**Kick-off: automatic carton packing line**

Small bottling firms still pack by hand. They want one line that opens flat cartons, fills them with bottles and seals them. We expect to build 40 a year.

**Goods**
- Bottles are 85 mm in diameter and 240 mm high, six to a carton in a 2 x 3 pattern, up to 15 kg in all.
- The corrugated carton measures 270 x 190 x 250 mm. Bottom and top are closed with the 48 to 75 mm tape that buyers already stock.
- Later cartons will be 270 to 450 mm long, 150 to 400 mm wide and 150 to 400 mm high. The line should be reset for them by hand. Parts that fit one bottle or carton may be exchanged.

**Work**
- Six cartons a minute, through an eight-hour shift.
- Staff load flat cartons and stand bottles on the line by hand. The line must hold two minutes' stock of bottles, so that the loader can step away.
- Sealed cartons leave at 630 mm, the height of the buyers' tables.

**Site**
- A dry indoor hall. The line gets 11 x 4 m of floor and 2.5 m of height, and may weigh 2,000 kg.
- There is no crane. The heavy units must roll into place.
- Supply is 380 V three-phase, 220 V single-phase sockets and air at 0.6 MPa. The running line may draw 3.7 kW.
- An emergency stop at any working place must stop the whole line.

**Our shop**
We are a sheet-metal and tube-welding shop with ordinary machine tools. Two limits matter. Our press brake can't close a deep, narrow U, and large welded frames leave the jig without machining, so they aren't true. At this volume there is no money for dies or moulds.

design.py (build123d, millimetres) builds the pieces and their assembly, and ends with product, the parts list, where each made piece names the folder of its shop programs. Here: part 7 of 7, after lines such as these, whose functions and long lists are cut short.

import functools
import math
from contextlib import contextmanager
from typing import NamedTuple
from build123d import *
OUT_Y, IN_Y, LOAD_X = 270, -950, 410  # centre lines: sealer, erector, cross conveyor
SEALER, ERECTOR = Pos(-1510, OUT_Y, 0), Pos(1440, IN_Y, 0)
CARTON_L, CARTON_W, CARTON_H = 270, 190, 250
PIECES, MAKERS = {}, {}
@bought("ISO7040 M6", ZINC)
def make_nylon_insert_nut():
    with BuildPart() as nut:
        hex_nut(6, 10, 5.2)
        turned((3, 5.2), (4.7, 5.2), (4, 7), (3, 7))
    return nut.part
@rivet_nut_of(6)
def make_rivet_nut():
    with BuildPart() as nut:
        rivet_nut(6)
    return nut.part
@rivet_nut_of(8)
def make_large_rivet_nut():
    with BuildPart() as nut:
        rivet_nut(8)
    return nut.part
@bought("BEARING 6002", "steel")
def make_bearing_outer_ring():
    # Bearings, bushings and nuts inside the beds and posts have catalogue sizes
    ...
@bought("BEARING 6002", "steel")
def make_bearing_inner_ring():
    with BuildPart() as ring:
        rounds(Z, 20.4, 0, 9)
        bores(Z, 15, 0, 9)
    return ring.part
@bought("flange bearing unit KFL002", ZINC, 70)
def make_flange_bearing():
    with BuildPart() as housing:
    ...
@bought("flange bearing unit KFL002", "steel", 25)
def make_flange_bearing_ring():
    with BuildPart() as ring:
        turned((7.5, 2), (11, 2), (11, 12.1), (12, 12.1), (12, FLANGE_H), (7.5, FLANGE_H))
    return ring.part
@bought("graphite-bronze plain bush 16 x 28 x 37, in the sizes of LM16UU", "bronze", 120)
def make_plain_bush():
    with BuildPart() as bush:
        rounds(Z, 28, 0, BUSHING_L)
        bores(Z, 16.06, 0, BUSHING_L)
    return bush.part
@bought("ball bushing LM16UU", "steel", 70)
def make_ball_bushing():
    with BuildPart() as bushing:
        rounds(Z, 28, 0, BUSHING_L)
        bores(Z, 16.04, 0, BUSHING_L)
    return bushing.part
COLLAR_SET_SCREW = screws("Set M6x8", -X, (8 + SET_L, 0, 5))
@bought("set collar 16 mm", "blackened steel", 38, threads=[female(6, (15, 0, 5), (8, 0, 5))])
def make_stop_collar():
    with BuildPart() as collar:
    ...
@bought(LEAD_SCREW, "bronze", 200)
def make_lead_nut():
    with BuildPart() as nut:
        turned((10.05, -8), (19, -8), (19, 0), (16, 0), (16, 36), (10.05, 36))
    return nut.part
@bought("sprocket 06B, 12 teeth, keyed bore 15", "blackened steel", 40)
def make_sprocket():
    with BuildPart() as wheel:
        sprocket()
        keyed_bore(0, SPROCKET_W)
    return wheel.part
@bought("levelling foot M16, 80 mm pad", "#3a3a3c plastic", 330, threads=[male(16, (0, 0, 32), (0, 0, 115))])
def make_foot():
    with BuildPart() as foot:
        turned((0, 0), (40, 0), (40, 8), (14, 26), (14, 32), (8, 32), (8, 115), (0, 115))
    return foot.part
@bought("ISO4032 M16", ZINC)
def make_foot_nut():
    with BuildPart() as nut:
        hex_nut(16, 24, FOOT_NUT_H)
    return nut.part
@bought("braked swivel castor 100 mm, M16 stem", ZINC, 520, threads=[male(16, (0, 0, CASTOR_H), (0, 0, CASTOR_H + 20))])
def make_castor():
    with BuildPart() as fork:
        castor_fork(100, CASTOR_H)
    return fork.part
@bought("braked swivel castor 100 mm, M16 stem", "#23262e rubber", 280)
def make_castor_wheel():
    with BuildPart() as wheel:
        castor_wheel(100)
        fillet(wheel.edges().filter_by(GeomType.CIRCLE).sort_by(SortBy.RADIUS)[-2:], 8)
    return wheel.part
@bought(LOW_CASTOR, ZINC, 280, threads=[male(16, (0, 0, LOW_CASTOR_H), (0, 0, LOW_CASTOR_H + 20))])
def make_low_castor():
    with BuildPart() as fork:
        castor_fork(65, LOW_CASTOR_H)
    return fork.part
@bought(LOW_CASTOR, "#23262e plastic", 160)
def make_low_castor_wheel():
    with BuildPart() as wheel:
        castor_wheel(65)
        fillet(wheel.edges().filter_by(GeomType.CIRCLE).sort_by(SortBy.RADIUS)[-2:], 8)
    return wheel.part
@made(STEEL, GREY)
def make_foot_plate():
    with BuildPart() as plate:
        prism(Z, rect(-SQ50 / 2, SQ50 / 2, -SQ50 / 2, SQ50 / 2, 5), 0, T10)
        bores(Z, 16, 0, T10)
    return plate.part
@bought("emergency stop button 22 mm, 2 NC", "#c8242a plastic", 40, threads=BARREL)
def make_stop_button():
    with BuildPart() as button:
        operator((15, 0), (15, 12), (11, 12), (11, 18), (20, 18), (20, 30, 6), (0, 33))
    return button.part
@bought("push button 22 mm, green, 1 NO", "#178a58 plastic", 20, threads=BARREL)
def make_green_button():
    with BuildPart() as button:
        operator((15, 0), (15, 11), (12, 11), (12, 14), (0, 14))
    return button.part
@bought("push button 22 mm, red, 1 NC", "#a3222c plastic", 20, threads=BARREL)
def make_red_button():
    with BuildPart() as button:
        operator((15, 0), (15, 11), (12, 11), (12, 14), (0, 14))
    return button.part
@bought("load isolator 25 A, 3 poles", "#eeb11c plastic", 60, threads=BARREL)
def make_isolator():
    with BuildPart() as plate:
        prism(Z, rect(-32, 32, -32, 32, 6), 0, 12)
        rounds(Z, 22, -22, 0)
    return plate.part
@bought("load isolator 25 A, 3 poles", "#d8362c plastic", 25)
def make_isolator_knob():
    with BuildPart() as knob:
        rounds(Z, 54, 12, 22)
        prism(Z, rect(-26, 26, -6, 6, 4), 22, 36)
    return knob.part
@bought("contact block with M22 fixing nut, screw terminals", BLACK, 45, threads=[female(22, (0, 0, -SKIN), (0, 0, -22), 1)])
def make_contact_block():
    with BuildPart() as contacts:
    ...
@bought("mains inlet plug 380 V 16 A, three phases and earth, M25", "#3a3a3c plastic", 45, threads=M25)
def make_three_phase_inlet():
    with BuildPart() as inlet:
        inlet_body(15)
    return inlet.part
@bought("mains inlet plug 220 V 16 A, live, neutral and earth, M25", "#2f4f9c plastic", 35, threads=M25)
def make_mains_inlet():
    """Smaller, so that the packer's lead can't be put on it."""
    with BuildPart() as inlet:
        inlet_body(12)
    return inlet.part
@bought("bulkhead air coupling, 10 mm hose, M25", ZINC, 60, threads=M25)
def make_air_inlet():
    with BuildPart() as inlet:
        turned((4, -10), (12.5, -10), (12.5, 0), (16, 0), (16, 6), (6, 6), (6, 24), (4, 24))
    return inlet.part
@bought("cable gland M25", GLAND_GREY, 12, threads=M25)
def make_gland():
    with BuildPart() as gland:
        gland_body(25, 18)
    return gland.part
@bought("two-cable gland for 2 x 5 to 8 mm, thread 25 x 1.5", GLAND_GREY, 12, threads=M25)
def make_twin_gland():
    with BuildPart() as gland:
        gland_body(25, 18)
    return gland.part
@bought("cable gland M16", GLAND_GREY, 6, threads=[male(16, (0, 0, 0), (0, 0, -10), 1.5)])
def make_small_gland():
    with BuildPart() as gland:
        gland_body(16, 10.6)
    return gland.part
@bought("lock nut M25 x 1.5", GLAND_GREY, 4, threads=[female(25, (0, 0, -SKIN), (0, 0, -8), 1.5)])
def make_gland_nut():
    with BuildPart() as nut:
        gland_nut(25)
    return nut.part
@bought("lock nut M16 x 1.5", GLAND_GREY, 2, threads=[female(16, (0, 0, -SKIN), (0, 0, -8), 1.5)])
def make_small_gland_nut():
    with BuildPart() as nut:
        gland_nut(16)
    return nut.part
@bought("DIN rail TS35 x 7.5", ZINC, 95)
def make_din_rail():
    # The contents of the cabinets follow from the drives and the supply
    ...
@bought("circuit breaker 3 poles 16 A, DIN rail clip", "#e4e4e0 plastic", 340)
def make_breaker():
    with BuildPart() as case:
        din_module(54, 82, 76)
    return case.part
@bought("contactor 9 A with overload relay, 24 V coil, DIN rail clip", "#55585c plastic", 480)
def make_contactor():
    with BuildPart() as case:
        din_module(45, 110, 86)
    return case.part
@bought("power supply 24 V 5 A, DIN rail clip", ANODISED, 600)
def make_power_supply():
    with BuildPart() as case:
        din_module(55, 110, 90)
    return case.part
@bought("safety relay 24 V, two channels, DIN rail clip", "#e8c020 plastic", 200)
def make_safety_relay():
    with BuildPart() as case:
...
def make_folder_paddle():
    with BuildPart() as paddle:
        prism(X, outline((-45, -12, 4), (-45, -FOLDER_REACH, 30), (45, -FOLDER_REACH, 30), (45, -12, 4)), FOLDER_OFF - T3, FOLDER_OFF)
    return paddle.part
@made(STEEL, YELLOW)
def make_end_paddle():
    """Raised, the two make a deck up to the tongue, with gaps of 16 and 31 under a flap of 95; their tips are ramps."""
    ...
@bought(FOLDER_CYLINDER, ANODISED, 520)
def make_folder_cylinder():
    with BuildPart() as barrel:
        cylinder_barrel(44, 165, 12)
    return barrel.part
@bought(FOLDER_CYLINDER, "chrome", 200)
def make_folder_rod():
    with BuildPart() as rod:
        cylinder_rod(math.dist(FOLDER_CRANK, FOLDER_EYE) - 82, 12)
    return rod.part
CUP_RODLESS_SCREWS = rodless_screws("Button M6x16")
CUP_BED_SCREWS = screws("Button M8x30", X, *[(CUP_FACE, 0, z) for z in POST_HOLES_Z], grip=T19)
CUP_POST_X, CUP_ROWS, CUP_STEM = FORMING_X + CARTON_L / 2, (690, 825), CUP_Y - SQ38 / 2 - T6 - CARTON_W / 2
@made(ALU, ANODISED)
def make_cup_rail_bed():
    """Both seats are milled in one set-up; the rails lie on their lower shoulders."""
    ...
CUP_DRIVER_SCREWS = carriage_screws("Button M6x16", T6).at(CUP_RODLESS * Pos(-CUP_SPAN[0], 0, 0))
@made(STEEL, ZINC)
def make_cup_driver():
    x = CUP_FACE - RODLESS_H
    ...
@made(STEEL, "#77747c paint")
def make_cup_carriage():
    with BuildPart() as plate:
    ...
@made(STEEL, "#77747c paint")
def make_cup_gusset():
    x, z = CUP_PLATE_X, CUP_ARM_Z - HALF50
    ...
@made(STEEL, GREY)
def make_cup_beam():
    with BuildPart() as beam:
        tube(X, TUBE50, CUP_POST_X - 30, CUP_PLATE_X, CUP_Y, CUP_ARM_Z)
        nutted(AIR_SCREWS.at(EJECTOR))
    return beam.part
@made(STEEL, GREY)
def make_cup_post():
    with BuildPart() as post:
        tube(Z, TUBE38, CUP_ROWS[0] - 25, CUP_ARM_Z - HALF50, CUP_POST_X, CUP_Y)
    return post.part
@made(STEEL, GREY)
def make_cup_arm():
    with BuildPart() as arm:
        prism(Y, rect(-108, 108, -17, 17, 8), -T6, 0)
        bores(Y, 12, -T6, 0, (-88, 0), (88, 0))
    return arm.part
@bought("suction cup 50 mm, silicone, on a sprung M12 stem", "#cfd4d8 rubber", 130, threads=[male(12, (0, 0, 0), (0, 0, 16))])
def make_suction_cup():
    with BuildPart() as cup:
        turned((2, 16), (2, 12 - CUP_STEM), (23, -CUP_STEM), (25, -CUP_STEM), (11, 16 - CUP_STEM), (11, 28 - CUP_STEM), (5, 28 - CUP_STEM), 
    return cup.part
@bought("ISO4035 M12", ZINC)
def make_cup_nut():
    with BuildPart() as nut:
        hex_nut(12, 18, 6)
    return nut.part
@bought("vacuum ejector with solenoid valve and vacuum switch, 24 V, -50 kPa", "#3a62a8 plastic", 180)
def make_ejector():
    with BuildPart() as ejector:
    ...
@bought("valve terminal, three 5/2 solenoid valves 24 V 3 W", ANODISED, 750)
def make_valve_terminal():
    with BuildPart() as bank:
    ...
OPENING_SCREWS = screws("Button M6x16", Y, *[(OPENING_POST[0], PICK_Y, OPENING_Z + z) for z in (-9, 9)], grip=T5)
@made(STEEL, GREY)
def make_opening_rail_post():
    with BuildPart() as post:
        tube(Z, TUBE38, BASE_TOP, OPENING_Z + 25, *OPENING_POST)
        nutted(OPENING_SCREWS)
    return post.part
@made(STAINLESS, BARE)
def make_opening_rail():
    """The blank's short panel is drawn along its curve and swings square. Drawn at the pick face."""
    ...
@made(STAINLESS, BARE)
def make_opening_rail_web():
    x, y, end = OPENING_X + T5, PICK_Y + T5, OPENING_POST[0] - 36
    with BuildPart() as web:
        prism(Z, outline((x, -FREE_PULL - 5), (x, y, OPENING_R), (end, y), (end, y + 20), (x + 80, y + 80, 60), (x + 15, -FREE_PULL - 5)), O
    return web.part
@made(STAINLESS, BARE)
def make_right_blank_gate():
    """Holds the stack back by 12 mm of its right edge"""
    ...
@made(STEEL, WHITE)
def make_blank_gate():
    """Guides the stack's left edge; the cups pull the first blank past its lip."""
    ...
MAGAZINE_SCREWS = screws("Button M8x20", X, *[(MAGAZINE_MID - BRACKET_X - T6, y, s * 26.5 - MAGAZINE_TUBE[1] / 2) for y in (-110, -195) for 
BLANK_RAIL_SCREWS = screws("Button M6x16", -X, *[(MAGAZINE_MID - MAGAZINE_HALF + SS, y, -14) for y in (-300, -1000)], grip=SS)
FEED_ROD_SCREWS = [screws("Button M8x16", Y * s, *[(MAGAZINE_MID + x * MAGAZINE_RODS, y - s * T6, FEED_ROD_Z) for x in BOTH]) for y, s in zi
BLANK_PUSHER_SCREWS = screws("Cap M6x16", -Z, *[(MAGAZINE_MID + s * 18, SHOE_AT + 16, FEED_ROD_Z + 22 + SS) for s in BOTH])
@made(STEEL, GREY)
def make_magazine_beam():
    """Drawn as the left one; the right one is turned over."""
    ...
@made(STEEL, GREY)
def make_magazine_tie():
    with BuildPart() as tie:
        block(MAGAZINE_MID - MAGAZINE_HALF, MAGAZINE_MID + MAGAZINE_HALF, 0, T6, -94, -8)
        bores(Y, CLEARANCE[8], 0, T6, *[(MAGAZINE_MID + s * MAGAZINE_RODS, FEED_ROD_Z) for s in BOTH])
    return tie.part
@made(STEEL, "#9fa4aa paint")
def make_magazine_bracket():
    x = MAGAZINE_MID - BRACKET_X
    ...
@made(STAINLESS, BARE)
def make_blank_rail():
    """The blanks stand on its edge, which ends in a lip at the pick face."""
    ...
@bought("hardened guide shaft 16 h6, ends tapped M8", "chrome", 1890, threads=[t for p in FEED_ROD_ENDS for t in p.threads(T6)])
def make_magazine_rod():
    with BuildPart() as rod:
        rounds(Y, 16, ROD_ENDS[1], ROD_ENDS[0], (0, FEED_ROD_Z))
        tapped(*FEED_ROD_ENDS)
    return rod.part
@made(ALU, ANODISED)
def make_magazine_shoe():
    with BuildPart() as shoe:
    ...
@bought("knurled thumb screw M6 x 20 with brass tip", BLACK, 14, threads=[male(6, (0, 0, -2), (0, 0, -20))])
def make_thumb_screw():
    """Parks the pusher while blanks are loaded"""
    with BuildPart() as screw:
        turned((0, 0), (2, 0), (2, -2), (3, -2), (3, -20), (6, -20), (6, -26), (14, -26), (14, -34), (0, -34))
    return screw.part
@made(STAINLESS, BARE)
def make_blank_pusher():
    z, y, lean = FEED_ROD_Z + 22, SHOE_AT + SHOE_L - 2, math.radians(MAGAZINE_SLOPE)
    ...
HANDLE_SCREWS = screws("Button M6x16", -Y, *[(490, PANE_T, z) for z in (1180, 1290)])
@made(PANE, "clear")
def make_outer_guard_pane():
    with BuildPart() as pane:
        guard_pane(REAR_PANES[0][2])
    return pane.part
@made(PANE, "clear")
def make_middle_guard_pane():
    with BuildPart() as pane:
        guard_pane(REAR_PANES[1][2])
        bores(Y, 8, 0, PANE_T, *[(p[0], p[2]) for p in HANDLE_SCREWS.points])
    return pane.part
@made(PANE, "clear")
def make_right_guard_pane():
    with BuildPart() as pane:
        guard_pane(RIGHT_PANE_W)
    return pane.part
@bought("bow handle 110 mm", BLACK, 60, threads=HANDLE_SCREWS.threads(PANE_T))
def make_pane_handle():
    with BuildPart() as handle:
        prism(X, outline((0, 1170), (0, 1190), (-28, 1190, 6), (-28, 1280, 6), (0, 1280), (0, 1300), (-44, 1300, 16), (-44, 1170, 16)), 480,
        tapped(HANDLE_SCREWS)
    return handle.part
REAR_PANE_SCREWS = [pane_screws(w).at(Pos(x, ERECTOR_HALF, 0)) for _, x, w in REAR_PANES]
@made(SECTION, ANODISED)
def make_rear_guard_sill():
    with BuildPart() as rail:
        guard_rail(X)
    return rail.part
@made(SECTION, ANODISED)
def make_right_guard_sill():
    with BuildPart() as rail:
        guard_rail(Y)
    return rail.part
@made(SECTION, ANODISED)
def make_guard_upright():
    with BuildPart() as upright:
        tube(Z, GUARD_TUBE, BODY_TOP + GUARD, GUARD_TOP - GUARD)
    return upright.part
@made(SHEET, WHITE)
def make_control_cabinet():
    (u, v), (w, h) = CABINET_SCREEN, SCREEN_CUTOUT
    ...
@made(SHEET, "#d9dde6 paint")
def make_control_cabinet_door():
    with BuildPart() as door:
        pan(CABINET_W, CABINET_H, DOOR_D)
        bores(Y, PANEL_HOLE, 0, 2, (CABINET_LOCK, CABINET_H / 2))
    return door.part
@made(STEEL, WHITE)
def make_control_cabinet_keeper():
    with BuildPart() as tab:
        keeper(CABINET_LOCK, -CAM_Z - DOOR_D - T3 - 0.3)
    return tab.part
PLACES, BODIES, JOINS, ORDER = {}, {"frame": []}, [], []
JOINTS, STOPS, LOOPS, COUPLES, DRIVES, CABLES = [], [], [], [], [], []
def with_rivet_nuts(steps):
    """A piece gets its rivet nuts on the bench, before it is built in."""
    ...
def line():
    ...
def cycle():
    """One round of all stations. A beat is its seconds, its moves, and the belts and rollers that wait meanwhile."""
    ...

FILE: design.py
def copies(piece):
    return [place * MAKERS[piece]() for place in PLACES[piece]]


if __name__ == "__main__":
    line()
    assembly = Compound(children=[
        *copies("Packer sill"),  # Packer sill
        *copies("Door lintel"),  # Door lintel
        *copies("Packer post"),  # Packer post
        *copies("Packer foot plate"),  # Packer foot plate
        *copies("Bay rail"),  # Bay rail
        *copies("Lift post"),  # Lift post
        *copies("Valve rail"),  # Valve rail
        *copies("Rear bay rail"),  # Rear bay rail
        *copies("Lower partition"),  # Lower partition
        *copies("Upper partition"),  # Upper partition
        *copies("Drive plate"),  # Drive plate
        *copies("Earth stud"),  # Earth stud
        *copies("Din rail"),  # Din rail
        *copies("Bay transom"),  # Bay transom
        *copies("Outfeed bearer"),  # Outfeed bearer
        *copies("Infeed bearer"),  # Infeed bearer
        *copies("Lift spine"),  # Lift spine
        *copies("Support shelf"),  # Support shelf
        *copies("Pedestal"),  # Pedestal
        *copies("Pedestal plate"),  # Pedestal plate
        *copies("Packer floor"),  # Packer floor
        *copies("Lower front panel"),  # Lower front panel
        *copies("Lower rear panel"),  # Lower rear panel
        *copies("Rear bay panel"),  # Rear bay panel
        *copies("Upper right panel"),  # Upper right panel
        *copies("Lower right panel"),  # Lower right panel
        *copies("Side window panel"),  # Side window panel
        *copies("Low castor"),  # Low castor
        *copies("Low castor wheel"),  # Low castor wheel
        *copies("Foot nut"),  # Foot nut
        *copies("Foot"),  # Foot
        *copies("Small gland"),  # Small gland
        *copies("Small gland nut"),  # Small gland nut
        *copies("Gland"),  # Gland
        *copies("Gland nut"),  # Gland nut
        *copies("Twin gland"),  # Twin gland
        *copies("Three phase inlet"),  # Three phase inlet
        *copies("Air inlet"),  # Air inlet
        *copies("Side window"),  # Side window
        *copies("Side window rim"),  # Side window rim
        *copies("Lift rail bed"),  # Lift rail bed
        *copies("Rivet nut"),  # Rivet nut
        *copies("Cap screw M6x16"),  # Cap screw M6x16
        *copies("Set screw M6x8"),  # Set screw M6x8
        *copies("Lift rail"),  # Lift rail
        *copies("Cap screw M5x20"),  # Cap screw M5x20
        *copies("Rail block"),  # Rail block
        *copies("Lift beam"),  # Lift beam
        *copies("Reducer housing"),  # Reducer housing
        *copies("Lift shoe"),  # Lift shoe
        *copies("Nut plate"),  # Nut plate
        *copies("Traverse bed"),  # Traverse bed
        *copies("Button screw M6x30"),  # Button screw M6x30
        *copies("Energy chain end"),  # Energy chain end
        *copies("Button screw M6x16"),  # Button screw M6x16
        *copies("Traverse rail"),  # Traverse rail
        *copies("Traverse buffer"),  # Traverse buffer
        *copies("Cap screw M6x20"),  # Cap screw M6x20
        *copies("Photo eye"),  # Photo eye
        *copies("Reducer"),  # Reducer
        *copies("Reducer output"),  # Reducer output
        *copies("Reducer input"),  # Reducer input
        *copies("Traverse servo"),  # Traverse servo
        *copies("Traverse servo shaft"),  # Traverse servo shaft
        *copies("Timing pulley"),  # Timing pulley
        *copies("Timing stud"),  # Timing stud
        *copies("Timing idler"),  # Timing idler
        *copies("Cap screw M8x20"),  # Cap screw M8x20
        *copies("Timing belt"),  # Timing belt
        *copies("Belt clamp"),  # Belt clamp
        *copies("Cap screw M5x14"),  # Cap screw M5x14
        *copies("Ball screw"),  # Ball screw
        *copies("Ball nut"),  # Ball nut
        *copies("Fixed support"),  # Fixed support
        *copies("Fixed support ring"),  # Fixed support ring
        *copies("Lift buffer"),  # Lift buffer
        *copies("Floating support"),  # Floating support
        *copies("Floating support ring"),  # Floating support ring
        *copies("Coupling"),  # Coupling
        *copies("Lift servo"),  # Lift servo
        *copies("Lift servo shaft"),  # Lift servo shaft
        *copies("Traverse carriage"),  # Traverse carriage
        *copies("Chain carrier"),  # Chain carrier
        *copies("Head arm"),  # Head arm
        *copies("Head column"),  # Head column
        *copies("Head flange"),  # Head flange
        *copies("Head plate"),  # Head plate
        *copies("Gripper"),  # Gripper
        *copies("Gripper valve"),  # Gripper valve
        *copies("Roof"),  # Roof
        *copies("Air unit"),  # Air unit
        *copies("Valve"),  # Valve
        *copies("Earth lug"),  # Earth lug
        *copies("Nylon insert nut"),  # Nylon insert nut
        *copies("Breaker"),  # Breaker
        *copies("Power supply"),  # Power supply
        *copies("Plc"),  # Plc
        *copies("Safety relay"),  # Safety relay
        *copies("Contactor"),  # Contactor
        *copies("Terminal strip"),  # Terminal strip
        *copies("Servo drive"),  # Servo drive
        *copies("Inverter"),  # Inverter
        *copies("Button screw M6x12"),  # Button screw M6x12
        *copies("Screen box"),  # Screen box
        *copies("Screen arm"),  # Screen arm
        *copies("Screen arm plate"),  # Screen arm plate
        *copies("Touchscreen"),  # Touchscreen
        *copies("Cap screw M4x6"),  # Cap screw M4x6
        *copies("Isolator"),  # Isolator
        *copies("Isolator knob"),  # Isolator knob
        *copies("Contact block"),  # Contact block
        *copies("Green button"),  # Green button
        *copies("Red button"),  # Red button
        *copies("Stop button"),  # Stop button
        *copies("Screen box back"),  # Screen box back
        *copies("Infeed bed"),  # Infeed bed
        *copies("Infeed far head"),  # Infeed far head
        *copies("Infeed near head"),  # Infeed near head
        *copies("Lane post"),  # Lane post
        *copies("Edge strip"),  # Edge strip
        *copies("Hex screw M6x16"),  # Hex screw M6x16
        *copies("Coach bolt M6x20"),  # Coach bolt M6x20
        *copies("Drum stator"),  # Drum stator
        *copies("Head drum"),  # Head drum
        *copies("Drum plate"),  # Drum plate
        *copies("Near lane guide"),  # Near lane guide
        *copies("Far lane guide"),  # Far lane guide
        *copies("Guide bracket"),  # Guide bracket
        *copies("Infeed guide"),  # Infeed guide
        *copies("Guide arm"),  # Guide arm
        *copies("Infeed far tail"),  # Infeed far tail
        *copies("Infeed near tail"),  # Infeed near tail
        *copies("Jack lug"),  # Jack lug
        *copies("Tail drum"),  # Tail drum
        *copies("Flange bearing"),  # Flange bearing
        *copies("Flange bearing ring"),  # Flange bearing ring
        *copies("Hex screw M8x60"),  # Hex screw M8x60
        *copies("Jack nut"),  # Jack nut
        *copies("Short infeed guide"),  # Short infeed guide
        *copies("Return roller axle"),  # Return roller axle
        *copies("Return roller"),  # Return roller
        *copies("Infeed belt"),  # Infeed belt
        *copies("Product stop"),  # Product stop
        *copies("Centre rail"),  # Centre rail
        *copies("Rail hanger"),  # Rail hanger
        *copies("Lane bridge"),  # Lane bridge
        *copies("Chute side"),  # Chute side
        *copies("Chute tie"),  # Chute tie
        *copies("Chute bush"),  # Chute bush
        *copies("Shoulder screw"),  # Shoulder screw
        *copies("Lane cylinder"),  # Lane cylinder
        *copies("Lane rods"),  # Lane rods
        *copies("Cap screw M5x50"),  # Cap screw M5x50
        *copies("Chute fork"),  # Chute fork
        *copies("Gate pad"),  # Gate pad
        *copies("Gate anvil"),  # Gate anvil
        *copies("Hood"),  # Hood
        *copies("Hood leg"),  # Hood leg
        *copies("Hood bar"),  # Hood bar
        *copies("Foot plate"),  # Foot plate
        *copies("Infeed bar"),  # Infeed bar
        *copies("Infeed leg"),  # Infeed leg
        *copies("Infeed brace"),  # Infeed brace
        *copies("Lane bar"),  # Lane bar
        *copies("Nip guard"),  # Nip guard
        *copies("Stand sill"),  # Stand sill
        *copies("Stand upright"),  # Stand upright
        *copies("Stand head"),  # Stand head
        *copies("Wide cross bar"),  # Wide cross bar
        *copies("Motor deck"),  # Motor deck
        *copies("Tension plate"),  # Tension plate
        *copies("Chain idler stud"),  # Chain idler stud
        *copies("Chain idler"),  # Chain idler
        *copies("Geared motor"),  # Geared motor
        *copies("Geared motor shaft"),  # Geared motor shaft
        *copies("Sprocket"),  # Sprocket
        *copies("Cross chain side"),  # Cross chain side
        *copies("Wide chain guard"),  # Wide chain guard
        *copies("Wide roller axle"),  # Wide roller axle
        *copies("Wide roller"),  # Wide roller
        *copies("Cross plain side"),  # Cross plain side
        *copies("Guide rod"),  # Guide rod
        *copies("Leg upright"),  # Leg upright
        *copies("Feed chain"),  # Feed chain
        *copies("Sprocket case"),  # Sprocket case
        *copies("Chain trough"),  # Chain trough
        *copies("Outfeed chain side"),  # Outfeed chain side
        *copies("Narrow chain guard"),  # Narrow chain guard
        *copies("Narrow roller axle"),  # Narrow roller axle
        *copies("Narrow roller"),  # Narrow roller
        *copies("Outfeed plain side"),  # Outfeed plain side
        *copies("Narrow cross bar"),  # Narrow cross bar
        *copies("Outfeed chain"),  # Outfeed chain
        *copies("Carton stop"),  # Carton stop
        *copies("Stop foot"),  # Stop foot
        *copies("Funnel cylinder"),  # Funnel cylinder
        *copies("Funnel rods"),  # Funnel rods
        *copies("Funnel frame"),  # Funnel frame
        *copies("Funnel finger"),  # Funnel finger
        *copies("Transfer upright"),  # Transfer upright
        *copies("Feed chain side"),  # Feed chain side
        *copies("Transfer plate"),  # Transfer plate
        *copies("Feed plain side"),  # Feed plain side
        *copies("Transfer beam"),  # Transfer beam
        *copies("Rodless cylinder"),  # Rodless cylinder
        *copies("Rodless carriage"),  # Rodless carriage
        *copies("Transfer paddle"),  # Transfer paddle
        *copies("Transfer stop"),  # Transfer stop
        *copies("Transfer rib"),  # Transfer rib
        *copies("Link angle"),  # Link angle
        *copies("Pusher cylinder"),  # Pusher cylinder
        *copies("Pusher rods"),  # Pusher rods
        *copies("Pusher paddle"),  # Pusher paddle
        *copies("Far apron"),  # Far apron
        *copies("Roller rail"),  # Roller rail
        *copies("Bed end"),  # Bed end
        *copies("Bed tie"),  # Bed tie
        *copies("Pocket rail"),  # Pocket rail
        *copies("Tape head"),  # Tape head
        *copies("Tape hub"),  # Tape hub
        *copies("Tape knife"),  # Tape knife
        *copies("Tape arm"),  # Tape arm
        *copies("Tape roller"),  # Tape roller
        *copies("Width screw"),  # Width screw
        *copies("Lead nut"),  # Lead nut
        *copies("Hanger"),  # Hanger
        *copies("Plain bush"),  # Plain bush
        *copies("Ball bushing"),  # Ball bushing
        *copies("Width guide"),  # Width guide
        *copies("Crank screw"),  # Crank screw
        *copies("Stop collar"),  # Stop collar
        *copies("Near apron"),  # Near apron
        *copies("Wave washer"),  # Wave washer
        *copies("Crank"),  # Crank
        *copies("Left gusset"),  # Left gusset
        *copies("Large rivet nut"),  # Large rivet nut
        *copies("Button screw M8x20"),  # Button screw M8x20
        *copies("Button screw M8x16"),  # Button screw M8x16
        *copies("Sliding leg"),  # Sliding leg
        *copies("Leg nut bar"),  # Leg nut bar
        *copies("Castor"),  # Castor
        *copies("Castor wheel"),  # Castor wheel
        *copies("Right gusset"),  # Right gusset
        *copies("Belt motor"),  # Belt motor
        *copies("Belt motor shaft"),  # Belt motor shaft
        *copies("Belt motor plate"),  # Belt motor plate
        *copies("Bed roller axle"),  # Bed roller axle
        *copies("Bed roller"),  # Bed roller
        *copies("Short roller axle"),  # Short roller axle
        *copies("Short roller"),  # Short roller
        *copies("Post"),  # Post
        *copies("Post face"),  # Post face
        *copies("Knob screw"),  # Knob screw
        *copies("Slider"),  # Slider
        *copies("Post rod"),  # Post rod
        *copies("Post block"),  # Post block
        *copies("Bearing outer ring"),  # Bearing outer ring
        *copies("Bearing inner ring"),  # Bearing inner ring
        *copies("Knob"),  # Knob
        *copies("Height screw"),  # Height screw
        *copies("Height chain"),  # Height chain
        *copies("Post tie"),  # Post tie
        *copies("Sealer width chain"),  # Sealer width chain
        *copies("Sealer drive channel"),  # Sealer drive channel
        *copies("Sealer belt backing"),  # Sealer belt backing
        *copies("Tension lug"),  # Tension lug
        *copies("Drive shaft"),  # Drive shaft
        *copies("Drive pulley"),  # Drive pulley
        *copies("Idler pulley"),  # Idler pulley
        *copies("Idler stud"),  # Idler stud
        *copies("Idler slide"),  # Idler slide
        *copies("Button screw M8x30"),  # Button screw M8x30
        *copies("Sealer belt"),  # Sealer belt
        *copies("Sealer belt cover"),  # Sealer belt cover
        *copies("Bridge"),  # Bridge
        *copies("Beam cheek"),  # Beam cheek
        *copies("Beam top"),  # Beam top
        *copies("Tray side"),  # Tray side
        *copies("Tray end"),  # Tray end
        *copies("Squeeze bar"),  # Squeeze bar
        *copies("Flap shoe"),  # Flap shoe
        *copies("Shoe fin"),  # Shoe fin
        *copies("Shoe hanger"),  # Shoe hanger
        *copies("Kicker"),  # Kicker
        *copies("Arm hub"),  # Arm hub
        *copies("Kicker foot"),  # Kicker foot
        *copies("Hub bush"),  # Hub bush
        *copies("Kicker cylinder"),  # Kicker cylinder
        *copies("Kicker rod"),  # Kicker rod
        *copies("Clevis pin"),  # Clevis pin
        *copies("Pin clip"),  # Pin clip
        *copies("Pivot pin"),  # Pivot pin
        *copies("Rod block"),  # Rod block
        *copies("Folding rod"),  # Folding rod
        *copies("Nose"),  # Nose
        *copies("Nose cheek"),  # Nose cheek
        *copies("Squeeze plate"),  # Squeeze plate
        *copies("Squeeze arm"),  # Squeeze arm
        *copies("Squeeze roller"),  # Squeeze roller
        *copies("Button box"),  # Button box
        *copies("Button box keeper"),  # Button box keeper
        *copies("Hinge pin half"),  # Hinge pin half
        *copies("Mains inlet"),  # Mains inlet
        *copies("Button box door"),  # Button box door
        *copies("Hinge socket half"),  # Hinge socket half
        *copies("Door lock"),  # Door lock
        *copies("Lock wing"),  # Lock wing
        *copies("Lock nut"),  # Lock nut
        *copies("Lock cam"),  # Lock cam
        *copies("Runout side"),  # Runout side
        *copies("Runout roller axle"),  # Runout roller axle
        *copies("Runout roller"),  # Runout roller
        *copies("Base rail"),  # Base rail
        *copies("Base cross rail"),  # Base cross rail
        *copies("Folder deck"),  # Folder deck
        *copies("Opening rail post"),  # Opening rail post
        *copies("Magazine bracket"),  # Magazine bracket
        *copies("Bearer post"),  # Bearer post
        *copies("Cheek bearer"),  # Cheek bearer
        *copies("Erector post"),  # Erector post
        *copies("Rear top rail"),  # Rear top rail
        *copies("Right top rail"),  # Right top rail
        *copies("Front post"),  # Front post
        *copies("Front top rail"),  # Front top rail
        *copies("Blank gate"),  # Blank gate
        *copies("Outlet panel"),  # Outlet panel
        *copies("Outlet rib"),  # Outlet rib
        *copies("Front panel"),  # Front panel
        *copies("Erector rear panel"),  # Erector rear panel
        *copies("Tape door frame"),  # Tape door frame
        *copies("Erector right panel"),  # Erector right panel
        *copies("Eye bolt"),  # Eye bolt
        *copies("Folder foot"),  # Folder foot
        *copies("Folder cheek"),  # Folder cheek
        *copies("Flap tongue"),  # Flap tongue
        *copies("Folder lever"),  # Folder lever
        *copies("End paddle"),  # End paddle
        *copies("Folder cylinder"),  # Folder cylinder
        *copies("Folder rod"),  # Folder rod
        *copies("Folder paddle"),  # Folder paddle
        *copies("Far cheek"),  # Far cheek
        *copies("Near runner"),  # Near runner
        *copies("Far runner"),  # Far runner
        *copies("Near cheek"),  # Near cheek
        *copies("Erector width chain"),  # Erector width chain
        *copies("Erector drive channel"),  # Erector drive channel
        *copies("Erector belt backing"),  # Erector belt backing
        *copies("Erector belt"),  # Erector belt
        *copies("Erector belt cover"),  # Erector belt cover
        *copies("Top plate bar"),  # Top plate bar
        *copies("Top plate ear"),  # Top plate ear
        *copies("Standoff"),  # Standoff
        *copies("Top plate"),  # Top plate
        *copies("Top tie"),  # Top tie
        *copies("Cup rail bed"),  # Cup rail bed
        *copies("Cup driver"),  # Cup driver
        *copies("Cup carriage"),  # Cup carriage
        *copies("Cup beam"),  # Cup beam
        *copies("Cup gusset"),  # Cup gusset
        *copies("Cup post"),  # Cup post
        *copies("Cup arm"),  # Cup arm
        *copies("Suction cup"),  # Suction cup
        *copies("Cup nut"),  # Cup nut
        *copies("Ejector"),  # Ejector
        *copies("Right blank gate"),  # Right blank gate
        *copies("Opening rail"),  # Opening rail
        *copies("Opening rail web"),  # Opening rail web
        *copies("Magazine beam"),  # Magazine beam
        *copies("Magazine tie"),  # Magazine tie
        *copies("Magazine shoe"),  # Magazine shoe
        *copies("Magazine rod"),  # Magazine rod
        *copies("Thumb screw"),  # Thumb screw
        *copies("Blank pusher"),  # Blank pusher
        *copies("Blank rail"),  # Blank rail
        *copies("Valve terminal"),  # Valve terminal
        *copies("Door switch"),  # Door switch
        *copies("Tape door"),  # Tape door
        *copies("Rear guard sill"),  # Rear guard sill
        *copies("Right guard sill"),  # Right guard sill
        *copies("Guard upright"),  # Guard upright
        *copies("Outer guard pane"),  # Outer guard pane
        *copies("Middle guard pane"),  # Middle guard pane
        *copies("Pane handle"),  # Pane handle
        *copies("Right guard pane"),  # Right guard pane
        *copies("Control cabinet"),  # Control cabinet
        *copies("Control cabinet keeper"),  # Control cabinet keeper
        *copies("Belt inverter"),  # Belt inverter
        *copies("Control cabinet door"),  # Control cabinet door
        *copies("Flush lock"),  # Flush lock
        *copies("Flush lock handle"),  # Flush lock handle
        *copies("Flush lock cam"),  # Flush lock cam
        *copies("Door mullion"),  # Door mullion
        *copies("Door spacer"),  # Door spacer
        *copies("Packer door"),  # Packer door
        *copies("Door window"),  # Door window
        *copies("Door window rim"),  # Door window rim
        *copies("Door pivot"),  # Door pivot
        *copies("Rear door"),  # Rear door
        *copies("Service hatch"),  # Service hatch
        *copies("Carton"),  # Carton
    ])
    product = {
        "name": "automatic carton packing line", "yearly": 40,
        "pieces": {name: entry for name, entry in PIECES.items() if name in PLACES},
        "bodies": BODIES, "joins": JOINS, "joints": JOINTS, "stops": STOPS, "loops": LOOPS, "couples": COUPLES, "drives": DRIVES,
        "tools": [{"on": "Head plate-1", "at": [LOAD_X, OUT_Y, HEAD_PLATE_Z - GRIPPER_L], "payload_kg": 15},
                  {"on": "Cup post-1", "at": list((ERECTOR * Pos(CUP_POST_X, CARTON_W / 2, sum(CUP_ROWS) / 2)).position), "payload_kg": 1}],
        # Packer: 380 V three-phase, 16 A, from its inlet over terminals, the screen box's isolator, a breaker and two contactors in series.
        #   Servo drives: lift servo (9 A peak) with its brake, and traverse servo (5 A peak); each has a motor and an encoder cable.
        #   Inverters: the infeed's drum motor (1.1 A), and the feed, cross and outfeed motors (0.7 A each), whose fans sit on their shafts.
        #   24 V 5 A, from the power supply on a breaker of its own: PLC, touchscreen, safety relay, lift brake.
        #   PLC inputs: lift and traverse home eyes; transfer, load and outfeed eyes; two group, three queue and two divider eyes; the buttons;
        #     the erector's and the sealer's ready contacts. The outfeed pusher waits while the outfeed is full or the sealer stands.
        #   PLC outputs: the gripper, funnel, outfeed pusher, transfer, chute and gate valves; the drives' step and run signals.
        #     The infeed stands during each pick, so that the queue doesn't press on the group.
        #   Safety relay: the stop loop and four door switches; it drops the contactors, sets the brake and dumps the air.
        # Erector: 220 V, 16 A, from its inlet over breaker, isolator and two contactors in series to the inverter of both belt motors (3.2 A).
        #   24 V 5 A: PLC, touchscreen, belt eye, two valve terminals, and the ejector with its vacuum switch, through the cable chain.
        #   The PLC lets the pusher go only when the cups are at the rear, and ramps the belts to a halt from the eye while the long flaps fold.
        #   Safety relay: the stop loop and the tape door's switch; it drops the contactors, the valves' 24 V and the dump valve.
        # Sealer: 220 V, 16 A, from its inlet over breaker and isolator; a contactor for each belt motor (1.6 A), held in through the buttons.
        #   24 V 5 A, all of it behind the safety relay: the contactors' coils, the dump valve, and through the conduit the eye on the nose,
        #     whose timer fires the kicker's valve.
        # Stop loop: the four stop buttons (screen box, infeed tail, erector, sealer) lie in series, in two channels, through the link cables and
        #   all three safety relays. Any of them stops every motor and vents every cylinder: the dump valves pass air only while they have current.
        # Earth: each cabinet and the screen box has a stud of its own, wired to the earth terminals; motors are earthed through their cables.
        # Air: 0.6 MPa, through a filter, regulator and oiler on each machine.
        # The leads of the cylinders' reed switches run with their hoses, and aren't drawn; nor are clips, plugs and hose fittings
        "cables": CABLES,
        "order": list(with_rivet_nuts(ORDER)),
        "show": cycle(),
        "spec": {"grams": 1750000, "size": [9800, 3600, 2200], "volts": 380, "watts": 3700},
    }
